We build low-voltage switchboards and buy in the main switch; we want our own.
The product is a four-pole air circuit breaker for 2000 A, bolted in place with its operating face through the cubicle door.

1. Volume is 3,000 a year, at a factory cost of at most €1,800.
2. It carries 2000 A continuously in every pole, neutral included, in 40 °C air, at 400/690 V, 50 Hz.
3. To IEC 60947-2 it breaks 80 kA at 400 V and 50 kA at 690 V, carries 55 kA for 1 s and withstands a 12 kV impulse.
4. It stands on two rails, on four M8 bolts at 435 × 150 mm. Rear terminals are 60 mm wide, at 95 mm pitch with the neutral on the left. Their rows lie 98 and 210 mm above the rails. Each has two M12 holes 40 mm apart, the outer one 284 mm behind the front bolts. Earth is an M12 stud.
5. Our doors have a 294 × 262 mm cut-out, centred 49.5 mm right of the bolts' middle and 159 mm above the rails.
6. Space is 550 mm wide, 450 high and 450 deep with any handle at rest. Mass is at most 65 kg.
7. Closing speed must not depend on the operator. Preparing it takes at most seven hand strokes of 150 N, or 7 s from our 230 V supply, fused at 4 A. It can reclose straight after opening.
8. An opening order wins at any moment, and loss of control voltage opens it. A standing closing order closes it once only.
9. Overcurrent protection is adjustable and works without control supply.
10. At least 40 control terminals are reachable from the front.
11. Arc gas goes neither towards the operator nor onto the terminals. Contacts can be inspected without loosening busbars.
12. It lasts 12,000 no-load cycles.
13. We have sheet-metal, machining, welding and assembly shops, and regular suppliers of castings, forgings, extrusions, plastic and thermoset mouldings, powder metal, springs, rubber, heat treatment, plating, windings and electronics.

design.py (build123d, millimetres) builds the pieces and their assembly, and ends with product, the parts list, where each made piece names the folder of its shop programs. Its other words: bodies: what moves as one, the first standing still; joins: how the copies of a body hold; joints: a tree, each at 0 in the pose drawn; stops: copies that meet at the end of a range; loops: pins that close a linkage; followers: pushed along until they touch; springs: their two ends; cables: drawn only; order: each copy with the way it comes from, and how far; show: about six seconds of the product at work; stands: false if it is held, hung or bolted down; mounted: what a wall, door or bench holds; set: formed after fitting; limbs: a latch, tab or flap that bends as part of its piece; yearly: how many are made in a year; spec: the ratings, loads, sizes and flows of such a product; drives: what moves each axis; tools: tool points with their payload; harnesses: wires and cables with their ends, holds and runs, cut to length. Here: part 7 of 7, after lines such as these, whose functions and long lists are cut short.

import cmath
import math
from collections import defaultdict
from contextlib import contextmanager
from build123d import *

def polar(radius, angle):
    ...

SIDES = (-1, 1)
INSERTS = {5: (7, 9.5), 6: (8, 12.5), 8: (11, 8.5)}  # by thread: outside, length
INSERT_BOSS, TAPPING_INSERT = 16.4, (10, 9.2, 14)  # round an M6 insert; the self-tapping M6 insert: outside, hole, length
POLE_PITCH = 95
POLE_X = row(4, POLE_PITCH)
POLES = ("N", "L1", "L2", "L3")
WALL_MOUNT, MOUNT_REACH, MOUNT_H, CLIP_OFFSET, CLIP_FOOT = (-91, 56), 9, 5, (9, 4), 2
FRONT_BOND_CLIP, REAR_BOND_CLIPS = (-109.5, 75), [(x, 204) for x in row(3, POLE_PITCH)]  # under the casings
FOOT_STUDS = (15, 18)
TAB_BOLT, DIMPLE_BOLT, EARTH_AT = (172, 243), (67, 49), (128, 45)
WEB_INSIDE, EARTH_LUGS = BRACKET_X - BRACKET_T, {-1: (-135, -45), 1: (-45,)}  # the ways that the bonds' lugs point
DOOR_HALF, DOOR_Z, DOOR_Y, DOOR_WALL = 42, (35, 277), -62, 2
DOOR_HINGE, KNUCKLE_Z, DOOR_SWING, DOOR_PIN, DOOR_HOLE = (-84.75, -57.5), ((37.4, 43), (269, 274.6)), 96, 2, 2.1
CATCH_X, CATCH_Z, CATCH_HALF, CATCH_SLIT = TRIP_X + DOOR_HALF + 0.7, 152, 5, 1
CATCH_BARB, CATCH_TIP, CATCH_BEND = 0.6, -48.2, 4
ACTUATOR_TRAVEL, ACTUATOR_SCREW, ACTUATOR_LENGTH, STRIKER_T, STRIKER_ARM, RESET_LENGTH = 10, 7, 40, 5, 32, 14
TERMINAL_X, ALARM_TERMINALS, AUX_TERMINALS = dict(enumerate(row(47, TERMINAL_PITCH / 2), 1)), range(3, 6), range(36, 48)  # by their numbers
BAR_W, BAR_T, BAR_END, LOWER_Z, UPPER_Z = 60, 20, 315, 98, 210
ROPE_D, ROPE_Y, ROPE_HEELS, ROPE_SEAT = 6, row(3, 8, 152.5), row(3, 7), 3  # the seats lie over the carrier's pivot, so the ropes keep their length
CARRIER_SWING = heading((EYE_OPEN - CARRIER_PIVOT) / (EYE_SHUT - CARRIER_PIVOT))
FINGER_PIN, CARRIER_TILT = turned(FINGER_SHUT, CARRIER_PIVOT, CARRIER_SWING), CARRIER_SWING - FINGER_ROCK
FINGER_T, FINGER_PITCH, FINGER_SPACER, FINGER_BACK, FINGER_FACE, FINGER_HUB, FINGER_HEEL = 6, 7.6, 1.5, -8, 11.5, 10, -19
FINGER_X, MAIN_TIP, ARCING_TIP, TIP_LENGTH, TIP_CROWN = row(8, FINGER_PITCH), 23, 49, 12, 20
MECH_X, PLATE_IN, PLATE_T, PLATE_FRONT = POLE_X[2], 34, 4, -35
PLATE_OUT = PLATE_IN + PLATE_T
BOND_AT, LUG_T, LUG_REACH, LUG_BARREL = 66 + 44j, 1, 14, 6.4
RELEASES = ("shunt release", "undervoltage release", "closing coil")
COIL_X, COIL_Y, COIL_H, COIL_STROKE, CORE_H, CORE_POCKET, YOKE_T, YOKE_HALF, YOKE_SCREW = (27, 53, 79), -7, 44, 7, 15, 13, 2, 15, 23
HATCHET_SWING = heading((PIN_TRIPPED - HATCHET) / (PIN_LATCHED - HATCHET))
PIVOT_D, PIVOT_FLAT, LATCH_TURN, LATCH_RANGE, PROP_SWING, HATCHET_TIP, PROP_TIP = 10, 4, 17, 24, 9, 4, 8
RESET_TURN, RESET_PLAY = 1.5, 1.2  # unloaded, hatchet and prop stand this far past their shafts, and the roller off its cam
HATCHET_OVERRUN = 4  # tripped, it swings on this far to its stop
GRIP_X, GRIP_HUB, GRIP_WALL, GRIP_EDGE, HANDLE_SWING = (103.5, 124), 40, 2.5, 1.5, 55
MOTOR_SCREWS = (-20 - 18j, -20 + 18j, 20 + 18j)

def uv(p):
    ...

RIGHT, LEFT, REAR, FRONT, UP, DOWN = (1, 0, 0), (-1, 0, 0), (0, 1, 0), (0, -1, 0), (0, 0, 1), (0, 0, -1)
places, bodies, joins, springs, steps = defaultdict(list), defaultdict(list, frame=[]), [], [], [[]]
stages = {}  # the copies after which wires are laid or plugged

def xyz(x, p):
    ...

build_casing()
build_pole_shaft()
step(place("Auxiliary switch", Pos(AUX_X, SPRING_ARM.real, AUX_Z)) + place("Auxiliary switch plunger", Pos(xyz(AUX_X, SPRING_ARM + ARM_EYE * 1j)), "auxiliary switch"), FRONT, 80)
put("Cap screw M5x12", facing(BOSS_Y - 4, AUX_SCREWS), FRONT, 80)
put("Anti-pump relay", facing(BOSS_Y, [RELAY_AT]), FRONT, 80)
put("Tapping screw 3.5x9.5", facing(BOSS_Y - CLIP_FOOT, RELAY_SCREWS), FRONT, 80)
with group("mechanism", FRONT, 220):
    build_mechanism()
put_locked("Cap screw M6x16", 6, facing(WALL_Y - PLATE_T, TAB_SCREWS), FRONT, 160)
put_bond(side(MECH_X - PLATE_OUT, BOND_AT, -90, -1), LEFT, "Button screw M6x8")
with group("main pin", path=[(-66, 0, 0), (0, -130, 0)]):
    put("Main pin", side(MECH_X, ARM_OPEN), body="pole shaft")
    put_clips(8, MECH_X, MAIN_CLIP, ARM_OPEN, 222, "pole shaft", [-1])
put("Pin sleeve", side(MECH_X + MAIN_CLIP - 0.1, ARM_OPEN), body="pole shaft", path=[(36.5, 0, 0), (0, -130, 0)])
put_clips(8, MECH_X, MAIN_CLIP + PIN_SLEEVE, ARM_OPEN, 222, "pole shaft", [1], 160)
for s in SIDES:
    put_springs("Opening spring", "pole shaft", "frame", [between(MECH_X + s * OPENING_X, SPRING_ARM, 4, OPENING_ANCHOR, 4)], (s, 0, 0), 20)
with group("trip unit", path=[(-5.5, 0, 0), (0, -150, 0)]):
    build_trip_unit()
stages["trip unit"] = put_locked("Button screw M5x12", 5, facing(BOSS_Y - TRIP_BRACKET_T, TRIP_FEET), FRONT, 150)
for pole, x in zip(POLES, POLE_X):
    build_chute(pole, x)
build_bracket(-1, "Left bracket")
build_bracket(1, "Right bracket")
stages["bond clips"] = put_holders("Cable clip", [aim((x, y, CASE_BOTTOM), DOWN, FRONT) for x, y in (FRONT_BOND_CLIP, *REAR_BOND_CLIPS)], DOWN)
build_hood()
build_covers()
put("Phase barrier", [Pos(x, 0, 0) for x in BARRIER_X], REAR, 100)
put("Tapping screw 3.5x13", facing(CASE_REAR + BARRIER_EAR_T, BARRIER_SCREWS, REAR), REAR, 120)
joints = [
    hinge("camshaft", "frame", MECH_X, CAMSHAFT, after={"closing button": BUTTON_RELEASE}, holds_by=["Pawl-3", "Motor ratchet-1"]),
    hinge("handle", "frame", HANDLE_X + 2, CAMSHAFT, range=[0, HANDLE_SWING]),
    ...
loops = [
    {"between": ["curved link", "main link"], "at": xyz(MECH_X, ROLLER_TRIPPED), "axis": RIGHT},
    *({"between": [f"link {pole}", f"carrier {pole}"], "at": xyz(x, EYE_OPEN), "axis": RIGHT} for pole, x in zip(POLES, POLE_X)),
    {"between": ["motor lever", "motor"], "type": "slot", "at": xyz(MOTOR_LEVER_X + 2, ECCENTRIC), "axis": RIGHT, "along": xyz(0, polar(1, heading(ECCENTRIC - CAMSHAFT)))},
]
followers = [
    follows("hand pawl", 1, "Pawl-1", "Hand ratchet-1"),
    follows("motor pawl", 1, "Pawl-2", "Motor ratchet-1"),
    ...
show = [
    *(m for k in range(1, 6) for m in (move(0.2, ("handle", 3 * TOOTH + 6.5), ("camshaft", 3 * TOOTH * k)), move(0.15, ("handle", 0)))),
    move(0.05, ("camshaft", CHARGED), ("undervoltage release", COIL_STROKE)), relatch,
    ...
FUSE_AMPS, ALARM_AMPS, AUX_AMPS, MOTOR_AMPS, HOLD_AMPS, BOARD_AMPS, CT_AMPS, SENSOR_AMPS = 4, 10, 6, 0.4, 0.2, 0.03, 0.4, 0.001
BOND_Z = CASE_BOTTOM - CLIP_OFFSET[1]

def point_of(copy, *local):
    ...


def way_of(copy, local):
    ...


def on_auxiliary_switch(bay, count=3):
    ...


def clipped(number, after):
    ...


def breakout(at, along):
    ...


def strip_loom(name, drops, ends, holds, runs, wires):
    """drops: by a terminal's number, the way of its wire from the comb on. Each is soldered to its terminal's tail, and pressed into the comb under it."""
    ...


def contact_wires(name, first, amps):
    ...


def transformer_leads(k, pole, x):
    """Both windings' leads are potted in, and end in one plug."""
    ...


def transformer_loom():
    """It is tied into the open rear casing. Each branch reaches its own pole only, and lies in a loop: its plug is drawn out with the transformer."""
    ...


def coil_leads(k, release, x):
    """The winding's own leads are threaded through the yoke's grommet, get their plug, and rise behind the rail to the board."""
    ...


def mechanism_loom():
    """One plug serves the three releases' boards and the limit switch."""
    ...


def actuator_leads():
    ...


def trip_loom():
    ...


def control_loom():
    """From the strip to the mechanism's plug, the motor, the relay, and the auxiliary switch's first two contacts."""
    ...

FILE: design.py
def auxiliary_loom():
    contacts = {f"aux{bay + 1}": (bay, first, length) for bay, (first, length) in enumerate(zip(AUX_TERMINALS[::3], (33, 39, 45, 52)), 2)}
    return strip_loom(
        "Auxiliary loom", {n: [length, "gather"] for n, length in zip(AUX_TERMINALS, (62, 58, 53, 49, 45, 42, 39, 37, 35, 36, 36, 38))},
        ends={name: on_auxiliary_switch(bay) for name, (bay, _, _) in contacts.items()},
        holds={"gather": breakout((152, 15, 324), (1, 1, -4)), "fork": breakout((161, 28, 304), (1, 4, -2))},
        runs=[["gather", 27, "fork"], *(["fork", length, name] for name, (_, _, length) in contacts.items())],
        wires=[wire for name, (_, first, _) in contacts.items() for wire in contact_wires(name, first, AUX_AMPS)])


def lug(d, number, on):
    copy = f"Ring lug M{d}-{number}"
    return {"on": on, "drawn": copy, "by": f"ring M{d}", "at": point_of(copy, d + LUG_REACH, 0, LUG_BARREL / 2), "out": way_of(copy, RIGHT)}


def bond(name, after, start, end, clips, *via):
    """It hangs from its first lug until the piece that takes the other is fitted; then it is clipped."""
    return {"name": f"{name} bond", "after": after, "ends": {"start": start, "end": end}, "holds": {f"clip {k}": clipped(k, stages["bond clips"]) for k in clips},
            "runs": [{"via": ["start", *via, "end"], "dressed": bool(clips)}], "wires": [["PE", "start.1", "end.1", "10 mm2 green-yellow"]]}


def under_casing(s, way, clip):
    """A bond's bends from a bracket's stud, on side s, to the front (-1) or the rear (1), and in to the line of its clips."""
    return [(s * (WEB_INSIDE - LUG_BARREL / 2), EARTH_AT[0] + way * (EARTH_AT[1] - BOND_Z), BOND_Z - 1), (s * 170, clip[1] - CLIP_OFFSET[0], BOND_Z)]


harnesses = [
    *(transformer_leads(k, pole, x) for k, (pole, x) in enumerate(zip(POLES, POLE_X), 1)), transformer_loom(),
    *(coil_leads(k, release, x) for k, (release, x) in enumerate(zip(RELEASES, COIL_X), 1)), mechanism_loom(),
    actuator_leads(), trip_loom(), control_loom(), auxiliary_loom(),
    bond("Mechanism", "Button screw M6x8-1", lug(6, 1, "Left plate-1"), lug(12, 1, "Left bracket-1"), [3],
         126, (MECH_X - PLATE_OUT - LUG_BARREL / 2, BOND_AT.real, BOND_Z), "clip 3", 123, *reversed(under_casing(-1, -1, FRONT_BOND_CLIP))),
    bond("Bracket", "@left bracket", lug(12, 2, "Bolt M12x45-1"), lug(12, 3, "Right bracket-1"), [4, 5, 6],
         141, *under_casing(-1, 1, REAR_BOND_CLIPS[0]), "clip 4", POLE_PITCH, "clip 5", POLE_PITCH, "clip 6", 141, *reversed(under_casing(1, 1, REAR_BOND_CLIPS[0]))),
    bond("Hood", "Button screw M6x10-1", lug(8, 1, "Right bracket-1"), lug(6, 2, "Hood-1"), [], 80),
]

HEEL_WAY = polar(1, CARRIER_TILT)
ropes = [{"d": ROPE_D, "finish": "copper", "through": [[f"fingers {pole}", xyz(x + dx, FINGER_PIN + complex(u, FINGER_HEEL) * HEEL_WAY), xyz(0, -1j * HEEL_WAY)],
                                                       ["frame", (x + dx, y, LOWER_Z + BAR_T / 2 - ROPE_SEAT), DOWN]]}
         for pole, x in zip(POLES, POLE_X) for dx in FINGER_X for u, y in zip(ROPE_HEELS, ROPE_Y)]

PAINT, COVER_GREY, CASING_GREY, WHITE, BLACK, LAMINATE = "#bfccd3 paint", "#c0c6ca plastic", "#b2b6b1 plastic", "#ebe9e6 plastic", "#17171b plastic", "#a8402f plastic"
ZINC, YELLOW_ZINC, SILVER, HARD = "zinc steel", "brass", "silver", "blackened steel"
TURNING, CASE_STEEL = "free-cutting steel 11SMnPb30", "case-hardening steel 16MnCr5"
GEARMOTOR_UNIT = "universal motor with gearbox 230 V 85 W, 220 rpm, 2 N m, tabs 4.8"
LIMIT_UNIT = "micro switch, changeover, 250 V 10 A, tabs 4.8"
AUXILIARY_UNIT = "auxiliary switch, 6 changeover contacts, 400 V 6 A, tabs 4.8"
ACTUATOR_UNIT = "flux-shift trip actuator 24 V 5 W, magnetically held, stroke 10, with striker and leads"
FIXING_STUDS = [f"Stud M8x{length}-{i}" for length in FOOT_STUDS for i in (1, 2)]


def thread(d, pitch, start, end, at=(0, 0), male=False):
    return {"male": male, "d": d, "pitch": pitch, "from": [*at, start], "to": [*at, end]}


product = {
    "name": "Four-pole fixed air circuit breaker, 2000 A",
    "yearly": 3000,
    "pieces": {
        "Rear casing": {"folder": "rear_casing", "material": "BMC", "finish": CASING_GREY},
        "Front casing": {"folder": "front_casing", "material": "BMC", "finish": CASING_GREY},
        "Guide block": {"folder": "guide_block", "material": "PA6-GF30", "finish": "#33343c plastic"},
        "Left bracket": {"folder": "left_bracket", "material": "steel DC01", "finish": PAINT},
        "Right bracket": {"folder": "right_bracket", "material": "steel DC01", "finish": PAINT},
        "Hood": {"folder": "hood", "material": "steel DC01", "finish": PAINT},
        "Hood support": {"folder": "hood_support", "material": "steel DC01", "finish": ZINC},
        "Hood liner": {"folder": "hood_liner", "material": "GPO-3 laminate", "finish": LAMINATE},
        "Back liner": {"folder": "back_liner", "material": "GPO-3 laminate", "finish": LAMINATE},
        "Hood partition": {"folder": "hood_partition", "material": "GPO-3 laminate", "finish": LAMINATE},
        "Front cover": {"folder": "front_cover", "material": "PC-ABS V0", "finish": COVER_GREY},
        "Neutral cover": {"folder": "neutral_cover", "material": "PC-ABS V0", "finish": COVER_GREY},
        "Door": {"folder": "door", "material": "PC", "finish": "clear"},
        "Rating label": {"folder": "rating_label", "material": "PET", "finish": "#24242a plastic"},
        "Data label": {"folder": "data_label", "material": "PET", "finish": "#24242a plastic"},
        "Wiring label": {"folder": "wiring_label", "material": "PET", "finish": "#413d5e plastic"},
        "Warning label": {"folder": "warning_label", "material": "PET", "finish": "#ecd92a plastic"},
        "Number label": {"folder": "number_label", "material": "PET", "finish": "#dfe0f0 plastic"},
        "Current label": {"folder": "current_label", "material": "PET", "finish": "#c9c15a plastic"},
        "Terminal strip": {"folder": "terminal_strip", "material": "PC V0", "finish": WHITE},
        "Strip backing": {"folder": "strip_backing", "material": "polyester film", "finish": WHITE},
        "Wire cover": {"folder": "wire_cover", "material": "PC V0", "finish": WHITE},
        "Terminal": {"folder": "terminal", "material": "brass C260", "finish": "copper", "set": True},
        "Terminal clamp": {"folder": "terminal_clamp", "material": "brass C260", "finish": "copper"},
        "Upper bar": {"folder": "upper_bar", "material": "copper ETP", "finish": SILVER},
        "Lower bar": {"folder": "lower_bar", "material": "copper ETP", "finish": SILVER},
        "Anchor block": {"folder": "anchor_block", "material": "brass C360", "finish": "brass"},
        "Fixed contact": {"folder": "fixed_contact", "material": "silver contact AgNi", "finish": SILVER},
        "Arc runner": {"folder": "arc_runner", "material": "steel DC01", "finish": "nickel"},
        "Arcing contact": {"folder": "arcing_contact", "material": "tungsten-copper contact", "finish": "bronze"},
        "Finger": {"folder": "finger", "material": "copper ETP", "finish": "copper"},
        "Finger spacer": {"folder": "finger_spacer", "material": "stainless steel 304", "finish": "stainless steel"},
        "Contact tip": {"folder": "contact_tip", "material": "silver contact AgSnO2", "finish": SILVER},
        "Carrier": {"folder": "carrier", "material": "BMC", "finish": BLACK},
        "Carrier leg": {"folder": "carrier_leg", "material": "stainless steel 304", "finish": "stainless steel"},
        "Pole pin": {"folder": "pole_pin", "material": "steel C45", "finish": HARD},
        "Pole link": {"folder": "pole_link", "material": "G10 laminate", "finish": "#a9b36a plastic"},
        "Buffer": {"folder": "buffer", "material": "rubber FKM", "finish": "black rubber"},
        "CT core": {"folder": "ct_core", "material": "grain-oriented electrical steel", "finish": "steel"},
        "CT winding": {"folder": "ct_winding", "material": "copper winding", "finish": "copper"},
        "Sensor former": {"folder": "sensor_former", "material": "PBT-GF30 V0", "finish": BLACK},
        "Sensor winding": {"folder": "sensor_winding", "material": "copper winding", "finish": "copper"},
        "CT cover": {"folder": "ct_cover", "material": "PBT-GF30 V0", "finish": BLACK},
        "CT case": {"folder": "ct_case", "material": "PBT-GF30 V0", "finish": BLACK},
        "CT potting": {"folder": "ct_potting", "material": "cast epoxy", "finish": BLACK},
        "Phase barrier": {"folder": "phase_barrier", "material": "PA6 V0", "finish": BLACK},
        "Chute half": {"folder": "chute_half", "material": "BMC", "finish": CASING_GREY},
        "Splitter": {"folder": "splitter", "material": "steel DC01", "finish": "nickel"},
        "Front runner": {"folder": "front_runner", "material": "steel DC01", "finish": "nickel"},
        "Baffle": {"folder": "baffle", "material": "GPO-3 laminate", "finish": LAMINATE},
        "Chute screen": {"folder": "chute_screen", "material": "steel DC01", "finish": "nickel"},
        "Chute lid": {"folder": "chute_lid", "material": "BMC", "finish": BLACK},
        "Pole shaft": {"folder": "pole_shaft", "material": "structural steel S355", "finish": ZINC},
        "Pole arm": {"folder": "pole_arm", "material": "structural steel S355", "finish": ZINC},
        "Flag cam": {"folder": "flag_cam", "material": "structural steel S355", "finish": ZINC},
        "Shaft saddle": {"folder": "shaft_saddle", "material": "sintered steel", "finish": HARD},

        "Shaft cap": {"folder": "shaft_cap", "material": "sintered steel", "finish": HARD},
        "Link pin": {"folder": "link_pin", "material": "steel C45", "finish": HARD},
        "Main pin": {"folder": "main_pin", "material": "steel C45", "finish": HARD},
        "Pin sleeve": {"folder": "pin_sleeve", "material": "sintered steel", "finish": HARD},
        "Left plate": {"folder": "left_plate", "material": "mild steel S235", "finish": ZINC},
        "Right plate": {"folder": "right_plate", "material": "mild steel S235", "finish": ZINC},
        "Frame spacer": {"folder": "frame_spacer", "material": TURNING, "finish": ZINC},
        "Motor pillar": {"folder": "motor_pillar", "material": TURNING, "finish": ZINC},
        "Front bar": {"folder": "front_bar", "material": "mild steel S235", "finish": ZINC},
        "Coil shelf": {"folder": "coil_shelf", "material": "mild steel S235", "finish": ZINC},
        "Slot shield": {"folder": "slot_shield", "material": "steel DC01", "finish": ZINC},
        "Camshaft": {"folder": "camshaft", "material": "alloy steel 42CrMo4", "finish": HARD},
        "Charging cam": {"folder": "charging_cam", "material": CASE_STEEL, "finish": HARD},
        "Drive cam": {"folder": "drive_cam", "material": CASE_STEEL, "finish": HARD},
        "Cam sleeve": {"folder": "cam_sleeve", "material": "sintered steel", "finish": HARD},
        "Roller": {"folder": "roller", "material": "bearing steel 100Cr6", "finish": "steel"},
        "Charge roller": {"folder": "charge_roller", "material": "bearing steel 100Cr6", "finish": "steel"},
        "Drive roller": {"folder": "drive_roller", "material": "bearing steel 100Cr6", "finish": "steel"},
        "Cutoff cam": {"folder": "cutoff_cam", "material": "acetal (POM)", "finish": WHITE},
        "Rocker plate": {"folder": "rocker_plate", "material": "structural steel S355", "finish": ZINC},
        "Roller stud": {"folder": "roller_stud", "material": CASE_STEEL, "finish": HARD},
        "Rocker pin": {"folder": "rocker_pin", "material": "alloy steel 42CrMo4", "finish": HARD},
        "Anchor pin": {"folder": "anchor_pin", "material": "alloy steel 42CrMo4", "finish": HARD},
        "Pivot shaft": {"folder": "pivot_shaft", "material": "alloy steel 42CrMo4", "finish": HARD},
        "Rocker sleeve": {"folder": "rocker_sleeve", "material": "sintered steel", "finish": HARD},
        "Spring guide": {"folder": "spring_guide", "material": "structural steel S355", "finish": ZINC},
        "Spring seat": {"folder": "spring_seat", "material": "structural steel S355", "finish": ZINC},
        "Hatchet": {"folder": "hatchet", "material": CASE_STEEL, "finish": HARD},
        "Hatchet pin": {"folder": "hatchet_pin", "material": "steel C45", "finish": HARD},
        "Link sleeve": {"folder": "link_sleeve", "material": "sintered steel", "finish": HARD},
        "Curved link": {"folder": "curved_link", "material": "structural steel S355", "finish": ZINC},
        "Main link": {"folder": "main_link", "material": "structural steel S355", "finish": ZINC},
        "Link stud": {"folder": "link_stud", "material": TURNING, "finish": ZINC},
        "Roller pin": {"folder": "roller_pin", "material": "steel C45", "finish": HARD},
        "Closing prop": {"folder": "closing_prop", "material": CASE_STEEL, "finish": HARD},
        "Prop sleeve": {"folder": "prop_sleeve", "material": "mild steel S235", "finish": ZINC},
        "Trip shaft": {"folder": "trip_shaft", "material": CASE_STEEL, "finish": HARD},
        "Closing shaft": {"folder": "closing_shaft", "material": CASE_STEEL, "finish": HARD},
        "Closing lever": {"folder": "closing_lever", "material": "mild steel S235", "finish": ZINC},
        "Closing dog": {"folder": "closing_dog", "material": CASE_STEEL, "finish": HARD},
        "Anti-pump pawl": {"folder": "anti_pump_pawl", "material": CASE_STEEL, "finish": HARD},
        "Ready lever": {"folder": "ready_lever", "material": "structural steel S355", "finish": ZINC},
        "Interlock lever": {"folder": "interlock_lever", "material": "structural steel S355", "finish": ZINC},
        "Trip paddle": {"folder": "trip_paddle", "material": "steel DC01", "finish": ZINC},
        "Handle grip": {"folder": "handle_grip", "material": "PC-ABS", "finish": "#246cbc plastic"},
        "Handle lever": {"folder": "handle_lever", "material": "structural steel S355", "finish": ZINC},
        "Hand ratchet": {"folder": "hand_ratchet", "material": CASE_STEEL, "finish": HARD},
        "Motor ratchet": {"folder": "motor_ratchet", "material": CASE_STEEL, "finish": HARD},
        "Pawl": {"folder": "pawl", "material": CASE_STEEL, "finish": HARD},
        "Pawl stud": {"folder": "pawl_stud", "material": CASE_STEEL, "finish": HARD, "set": True},
        "Motor lever": {"folder": "motor_lever", "material": CASE_STEEL, "finish": HARD},
        "Eccentric": {"folder": "eccentric", "material": CASE_STEEL, "finish": HARD},
        "Lever bush": {"folder": "lever_bush", "material": "bronze CuSn12", "finish": "bronze"},
        "Motor plate": {"folder": "motor_plate", "material": "mild steel S235", "finish": ZINC},
        "Opening button": {"folder": "button", "material": "PC-ABS", "finish": "#b5161d plastic"},
        "Closing button": {"folder": "button", "material": "PC-ABS", "finish": "#0b7f4c plastic"},
        "Opening rod": {"folder": "opening_rod", "material": TURNING, "finish": ZINC},
        "Closing rod": {"folder": "closing_rod", "material": TURNING, "finish": ZINC},
        "Button guide": {"folder": "button_guide", "material": "acetal (POM)", "finish": BLACK},
        "Contact flag": {"folder": "contact_flag", "material": "PA6-GF30", "finish": "#d81414 plastic"},
        "Spring flag": {"folder": "spring_flag", "material": "PA6-GF30", "finish": WHITE},
        "Coil yoke": {"folder": "coil_yoke", "material": "steel DC01", "finish": ZINC},
        "Coil bobbin": {"folder": "coil_bobbin", "material": "PBT-GF30 V0", "finish": BLACK},
        "Coil winding": {"folder": "coil_winding", "material": "copper winding", "finish": "copper"},
        "Coil core": {"folder": "coil_core", "material": TURNING, "finish": ZINC},
        "Coil plunger": {"folder": "coil_plunger", "material": TURNING, "finish": ZINC},
        "Stop ring": {"folder": "stop_ring", "material": "brass C360", "finish": "brass"},
        "Release board": {"folder": "release_board", "material": "FR4", "finish": "green plastic"},
        "Board base": {"folder": "board_base", "material": "PC-ABS V0", "finish": BLACK},
        "Board cap": {"folder": "board_cap", "material": "PC-ABS V0", "finish": BLACK},
        "Trip case": {"folder": "trip_case", "material": "PC-ABS V0", "finish": BLACK},
        "Trip overlay": {"folder": "trip_overlay", "material": "PET", "finish": "#1c2448 plastic"},
        "Key guard": {"folder": "key_guard", "material": "PC", "finish": "clear"},
        "Trip board": {"folder": "trip_board", "material": "FR4", "finish": "green plastic"},
        "Trip bracket": {"folder": "trip_bracket", "material": "steel DC01", "finish": ZINC},
        "Reset button": {"folder": "reset_button", "material": "PC-ABS", "finish": "#b5161d plastic"},
        "Closing spring": {"folder": "closing_spring", "material": "spring steel", "finish": HARD},
        "Contact spring": {"folder": "contact_spring", "material": "spring steel", "finish": HARD},
        "Opening spring": {"folder": "opening_spring", "material": "spring steel", "finish": HARD},
        "Hatchet spring": {"folder": "hatchet_spring", "material": "spring steel", "finish": HARD},
        "Handle spring": {"folder": "handle_spring", "material": "spring steel", "finish": HARD},
        "Latch spring": {"folder": "latch_spring", "material": "spring steel", "finish": HARD},
        "Prop spring": {"folder": "prop_spring", "material": "spring steel", "finish": HARD},
        "Paddle spring": {"folder": "paddle_spring", "material": "spring steel", "finish": HARD},
        "Button spring": {"folder": "button_spring", "material": "spring steel", "finish": HARD},
        "Flag spring": {"folder": "flag_spring", "material": "spring steel", "finish": HARD},
        "Plunger spring": {"folder": "plunger_spring", "material": "spring steel", "finish": HARD},
        "Undervoltage spring": {"folder": "undervoltage_spring", "material": "spring steel", "finish": HARD},
        "Loom rail": {"folder": "loom_rail", "material": "steel DC01", "finish": ZINC},
        # Machine screws without a spring washer, other than the terminals', come with a locking patch to DIN 267-28
        "Cap screw M4x8": {"bought": "ISO4762 M4x8"},
        "Cap screw M4x12": {"bought": "ISO4762 M4x12"},
        "Cap screw M5x12": {"bought": "ISO4762 M5x12"},
        "Cap screw M5x20": {"bought": "ISO4762 M5x20"},
        "Cap screw M6x16": {"bought": "ISO4762 M6x16"},
        "Cap screw M6x20": {"bought": "ISO4762 M6x20"},
        "Cap screw M6x50": {"bought": "ISO4762 M6x50"},
        "Button screw M4x8": {"bought": "ISO7380 M4x8"},
        "Button screw M5x12": {"bought": "ISO7380 M5x12"},
        "Button screw M6x8": {"bought": "ISO7380 M6x8"},
        "Button screw M6x10": {"bought": "ISO7380 M6x10"},
        "Button screw M6x12": {"bought": "ISO7380 M6x12"},
        "Button screw M8x30": {"bought": "ISO7380 M8x30"},
        "Pan screw M3x6": {"bought": "ISO7045 M3x6"},
        "Pan screw M3x8": {"bought": "ISO7045 M3x8"},
        "Pan screw M3x14": {"bought": "ISO7045 M3x14"},
        "Pan screw M5x12": {"bought": "ISO7045 M5x12", "finish": YELLOW_ZINC},
        "Pan screw M6x12": {"bought": "ISO7045 M6x12", "finish": YELLOW_ZINC},
        "Terminal screw": {"bought": "ISO7045 M3x6", "finish": "copper"},
        "Tapping screw 2.9x8": {"bought": "TAPPING 2.9x8"},
        "Tapping screw 2.9x13": {"bought": "TAPPING 2.9x13"},
        "Tapping screw 3.5x9.5": {"bought": "TAPPING 3.5x9.5"},
        "Tapping screw 3.5x13": {"bought": "TAPPING 3.5x13"},
        "Brass screw": {"bought": "TAPPING 2.9x9.5", "finish": "brass"},
        "Countersunk screw": {"bought": "countersunk tapping screw ISO 7050 2.9 x 13", "material": "steel", "finish": ZINC, "threads": [thread(2.9, -1.1, -1.4, -13, male=True)]},
        "Stud M8x15": {"bought": "ROD M8x15", "finish": YELLOW_ZINC},
        "Stud M8x18": {"bought": "ROD M8x18", "finish": YELLOW_ZINC},
        "Bolt M8x14": {"bought": "ISO4017 M8x14", "finish": YELLOW_ZINC},
        "Bolt M8x18": {"bought": "ISO4017 M8x18", "finish": YELLOW_ZINC},
        "Bolt M12x25": {"bought": "ISO4017 M12x25", "finish": YELLOW_ZINC},
        "Bolt M12x45": {"bought": "ISO4017 M12x45", "finish": YELLOW_ZINC},
        "Lock washer M4": {"bought": "spring lock washer DIN 127 for M4", "material": "steel", "finish": ZINC},
        "Lock washer M5": {"bought": "spring lock washer DIN 127 for M5", "material": "steel", "finish": ZINC},
        "Lock washer M6": {"bought": "spring lock washer DIN 7980 for M6", "material": "steel", "finish": ZINC},
        "Nut M8": {"bought": "ISO4032 M8", "finish": YELLOW_ZINC},
        "Washer M8": {"bought": "ISO7089 M8", "finish": YELLOW_ZINC},
        "Lock washer M8": {"bought": "spring lock washer DIN 127 for M8", "material": "steel", "finish": YELLOW_ZINC},
        "Nut M12": {"bought": "ISO4032 M12", "finish": YELLOW_ZINC},
        "Washer M12": {"bought": "ISO7089 M12", "finish": YELLOW_ZINC},
        "Lock washer M12": {"bought": "spring lock washer DIN 127 for M12", "material": "steel", "finish": YELLOW_ZINC},
        "Washer M6": {"bought": "ISO7089 M6"},
        "Washer M10": {"bought": "ISO7089 M10"},
        "Washer M6 large": {"bought": "plain washer 6.4 x 16 x 1.6", "material": "steel", "finish": YELLOW_ZINC},
        "Shim 8": {"bought": "shim ring DIN 988 8 x 14 x 1", "material": "steel"},
        "Clip 3.2": {"bought": "DIN6799 3.2"},
        "Clip 6": {"bought": "DIN6799 6"},
        "Clip 8": {"bought": "DIN6799 8"},
        "Clip 12": {"bought": "DIN6799 12"},
        "Insert M5": {"bought": "knurled press-in insert for thermosets M5", "material": "brass", "finish": "brass", "threads": [thread(5, 0.8, 0, -INSERTS[5][1])]},
        "Insert M6": {"bought": "knurled press-in insert for thermosets M6", "material": "brass", "finish": "brass", "threads": [thread(6, 1, 0, -INSERTS[6][1])]},
        "Insert M8": {"bought": "knurled press-in insert for thermosets M8", "material": "brass", "finish": "brass", "threads": [thread(8, 1.25, 0, -INSERTS[8][1])]},
        "Tapping insert M6": {"bought": "self-tapping threaded insert M6, 10 x 14", "material": "steel", "finish": ZINC,
                              "threads": [thread(6, 1, 0, -TAPPING_INSERT[2]), thread(TAPPING_INSERT[0], -1.5, 0, -TAPPING_INSERT[2], male=True)]},
        "Clinch nut M3": {"bought": "CLINCH M3"},
        "Clinch nut M6": {"bought": "CLINCH M6"},
        "Spring pin 2x8": {"bought": "coiled spring pin ISO 8751 2 x 8", "material": "stainless steel"},
        "Spring pin 4x24": {"bought": "coiled spring pin ISO 8750 4 x 24", "material": "spring steel", "finish": HARD},
        "Spring pin 4x40": {"bought": "coiled spring pin ISO 8750 4 x 40", "material": "spring steel", "finish": HARD},
        # The plungers' pins are austenitic, so that they carry no flux; they and the longest neck pin are cut to length to order
        "Dowel 3x35": {"bought": "ISO2338 3x35"},
        "Dowel 3x70": {"bought": "ISO2338 3x70"},
        "Dowel 4x10": {"bought": "ISO2338 4x10"},
        "Dowel 4x18": {"bought": "ISO2338 4x18"},
        "Dowel 8x16": {"bought": "ISO2338 8x16"},
        "Neck pin 3x8": {"bought": "grooved pin with neck DIN 1469 3 x 8", "material": "steel"},
        "Neck pin 3x10": {"bought": "grooved pin with neck DIN 1469 3 x 10", "material": "steel"},
        "Neck pin 3x12": {"bought": "grooved pin with neck DIN 1469 3 x 12", "material": "steel"},
        "Neck pin 3x50": {"bought": "grooved pin with neck DIN 1469 3 x 50", "material": "steel"},
        "Neck pin 5x20": {"bought": "grooved pin with neck DIN 1469 5 x 20", "material": "steel"},
        "Neck pin 5x26": {"bought": "grooved pin with neck DIN 1469 5 x 26", "material": "steel"},
        "Neck pin 5x35": {"bought": "grooved pin with neck DIN 1469 5 x 35", "material": "steel"},
        "Neck pin 8x20": {"bought": "grooved pin with neck DIN 1469 8 x 20", "material": "steel"},
        "Neck pin 8x35": {"bought": "grooved pin with neck DIN 1469 8 x 35", "material": "steel"},
        "Clip pin 4x16": {"bought": "grooved pin with a clip's groove DIN 1469 B 4 x 16", "material": "steel"},
        "Ring lug M6": {"bought": "crimp ring terminal DIN 46234 for M6, 10 mm2", "material": "copper", "finish": "tin"},
        "Ring lug M8": {"bought": "crimp ring terminal DIN 46234 for M8, 10 mm2", "material": "copper", "finish": "tin"},
        "Ring lug M12": {"bought": "crimp ring terminal DIN 46234 for M12, 10 mm2", "material": "copper", "finish": "tin"},
        "Grommet 8": {"bought": "rubber grommet 5 for a hole of 8", "material": "rubber", "finish": "black rubber"},
        "Grommet 32": {"bought": "slit rubber grommet 9 for a hole of 32 in a wall of 6", "material": "rubber", "finish": "black rubber"},
        "Tie mount": {"bought": "screw-down cable tie mount 18 x 9 x 5, heat-stabilised nylon", "material": "PA6", "finish": WHITE},
        "Cable clip": {"bought": "nylon P-clip for a bundle of 6", "material": "PA6", "finish": WHITE},
        "Cover spacer": {"bought": "hexagon spacer M5 x 50, male and female", "material": "steel", "finish": ZINC, "threads": [thread(5, 0.8, 0, -8, male=True), thread(5, 0.8, 50, 38)]},
        "Case spacer": {"bought": "hexagon spacer M3 x 22 with a tapping stud 2.9", "material": "brass", "finish": "nickel", "threads": [thread(2.9, -1.1, 0, -7, male=True), thread(3, 0.5, 22, 15)]},
        "Flanged bush": {"bought": "flanged sintered bronze bush 16 x 20 x 6", "material": "bronze", "finish": "bronze"},
        "Flanged bush 12": {"bought": "flanged sintered bronze bush 12 x 16 x 6", "material": "bronze", "finish": "bronze"},
        "Flanged bush 8": {"bought": "flanged sintered bronze bush 8 x 12 x 6", "material": "bronze", "finish": "bronze"},
        "Needle bearing": {"bought": "drawn cup needle roller bearing HK 1010, 10 x 14 x 10", "material": "steel", "grams": 4},
        "Roller bearing": {"bought": "drawn cup needle roller bearing HK 0808, 8 x 12 x 8", "material": "steel", "grams": 2.7},
        "Gearmotor": {"bought": GEARMOTOR_UNIT, "finish": "aluminium", "grams": 950, "threads": [thread(5, 0.8, 0, 10, uv(p)) for p in MOTOR_SCREWS]},
        "Gearmotor shaft": {"bought": GEARMOTOR_UNIT, "material": "steel"},
        "Limit switch": {"bought": LIMIT_UNIT, "finish": BLACK, "grams": 7},
        "Limit switch plunger": {"bought": LIMIT_UNIT, "finish": "red plastic", "material": "plastic"},
        "Auxiliary switch": {"bought": AUXILIARY_UNIT, "finish": BLACK, "grams": 140},
        "Auxiliary switch plunger": {"bought": AUXILIARY_UNIT, "finish": WHITE, "material": "plastic"},
        "Anti-pump relay": {"bought": "flange-mounted relay, two changeover contacts 250 V 10 A, coil 230 V 1.2 VA, tabs 4.8", "finish": "#d9b04a plastic", "grams": 40},
        "Trip actuator": {"bought": ACTUATOR_UNIT, "finish": ZINC, "grams": 60, "threads": [{"male": False, "d": 3, "pitch": 0.5, "from": [s * ACTUATOR_SCREW, 0, 0], "to": [s * ACTUATOR_SCREW, 7, 0]} for s in SIDES]},
        "Trip actuator plunger": {"bought": ACTUATOR_UNIT, "material": "steel"},
        "Display": {"bought": "four-digit red LED display 50 x 19, 0.3 W", "finish": "#5e1420 plastic", "grams": 9},
        "Key": {"bought": "tactile key 6 x 6 x 10, 12 V 50 mA", "finish": BLACK, "grams": 0.4},
        "Test socket": {"bought": "DC test socket 24 V 1 A", "finish": BLACK, "grams": 1},
    },
    "bodies": bodies,
    "joins": joins,
    "joints": joints,
    "loops": loops,
    "followers": followers,
    "stops": [
        {"joint": "handle", "at": 0, "between": ["Handle lever-1", "Motor pillar-1"]},
        {"joint": "handle", "at": HANDLE_SWING, "between": ["Handle lever-1", "Motor pillar-2"]},
        {"joint": "door", "at": DOOR_SWING, "between": ["Door-1", "Front cover-1"]},
        {"joint": "pole shaft", "at": 0, "between": ["Carrier-3", "Buffer-3"]},
        *({"joint": "hatchet", "at": at, "between": ["Hatchet pin-1", "Left plate-1"]} for at in (-HATCHET_SWING - RESET_TURN, HATCHET_OVERRUN)),
    ],
    "limbs": [{"name": "door catch", "of": "Door-1", "at": (CATCH_X - 1, DOOR_Y + DOOR_WALL + 0.5, CATCH_Z), "axis": UP, "range": [0, CATCH_BEND],
               "box": [(CATCH_X - 2.2, DOOR_Y + DOOR_WALL + 0.5, CATCH_Z - CATCH_HALF - 0.4), (CATCH_X + 1, CATCH_TIP + 0.5, CATCH_Z + CATCH_HALF + 0.4)]}],
    "springs": springs,
    "drives": [
        {"joint": "motor", "by": ["Gearmotor-1", "Gearmotor shaft-1"], "rated": 2, "peak": 5, "speed": 1320, "brake": False},
        {"joint": "trip actuator", "by": ["Trip actuator-1", "Trip actuator plunger-1"], "rated": 25, "peak": 35, "speed": 1500, "brake": False},
        # Pull at the open and at the closed gap; at 70% of the voltage it starts with 16 N, where the latch needs 10. The undervoltage release pulls up, and trips by its spring, with 28 N falling to 12
        *({"joint": name, "by": [f"Coil winding-{i}", f"Coil plunger-{i}"], "rated": 22, "peak": 45, "speed": 500, "brake": False}
          for i, name in enumerate(RELEASES, 1)),
    ],
    "cables": ropes,
    "harnesses": harnesses,
    "order": steps[0],
    "show": show,
    "stands": False,
    "mounted": ["Left bracket-1", "Right bracket-1", *FIXING_STUDS],
    "spec": {
        "grams": 53000,
        # It is rated 80 kA at 400 V and 50 kA at 690 V, and IP20 is that of its face in the switchboard's door
        "volts": 690, "amps": 2000, "hz": 50, "ka": 80, "bil_kv": 12, "watts_lost": 300, "cooling": "AN", "ip": "IP20",
        "mates": [*([f"{bar} bar-{i}", "bar end 60"] for bar in ("Upper", "Lower") for i in range(1, 5)), ["Bolt M12x45-1", "stud M12"]],
        "work": [
            {"drive": "pole shaft", "by": "spring", "out": "carrier L2", "travel": CARRIER_SWING},
            {"drive": "opening button", "by": "finger", "out": "trip shaft", "travel": LATCH_TURN},
            {"drive": "closing button", "by": "finger", "out": "closing shaft", "travel": LATCH_TURN},
        ],
        "loads": [{"joint": "handle", "newtons": 250}],
        "swap": {"pull": FRONT, "grip": "Left bracket-1", "release": "four foot bolts and the busbar bolts", "live": False, "tools": True},
    },
}
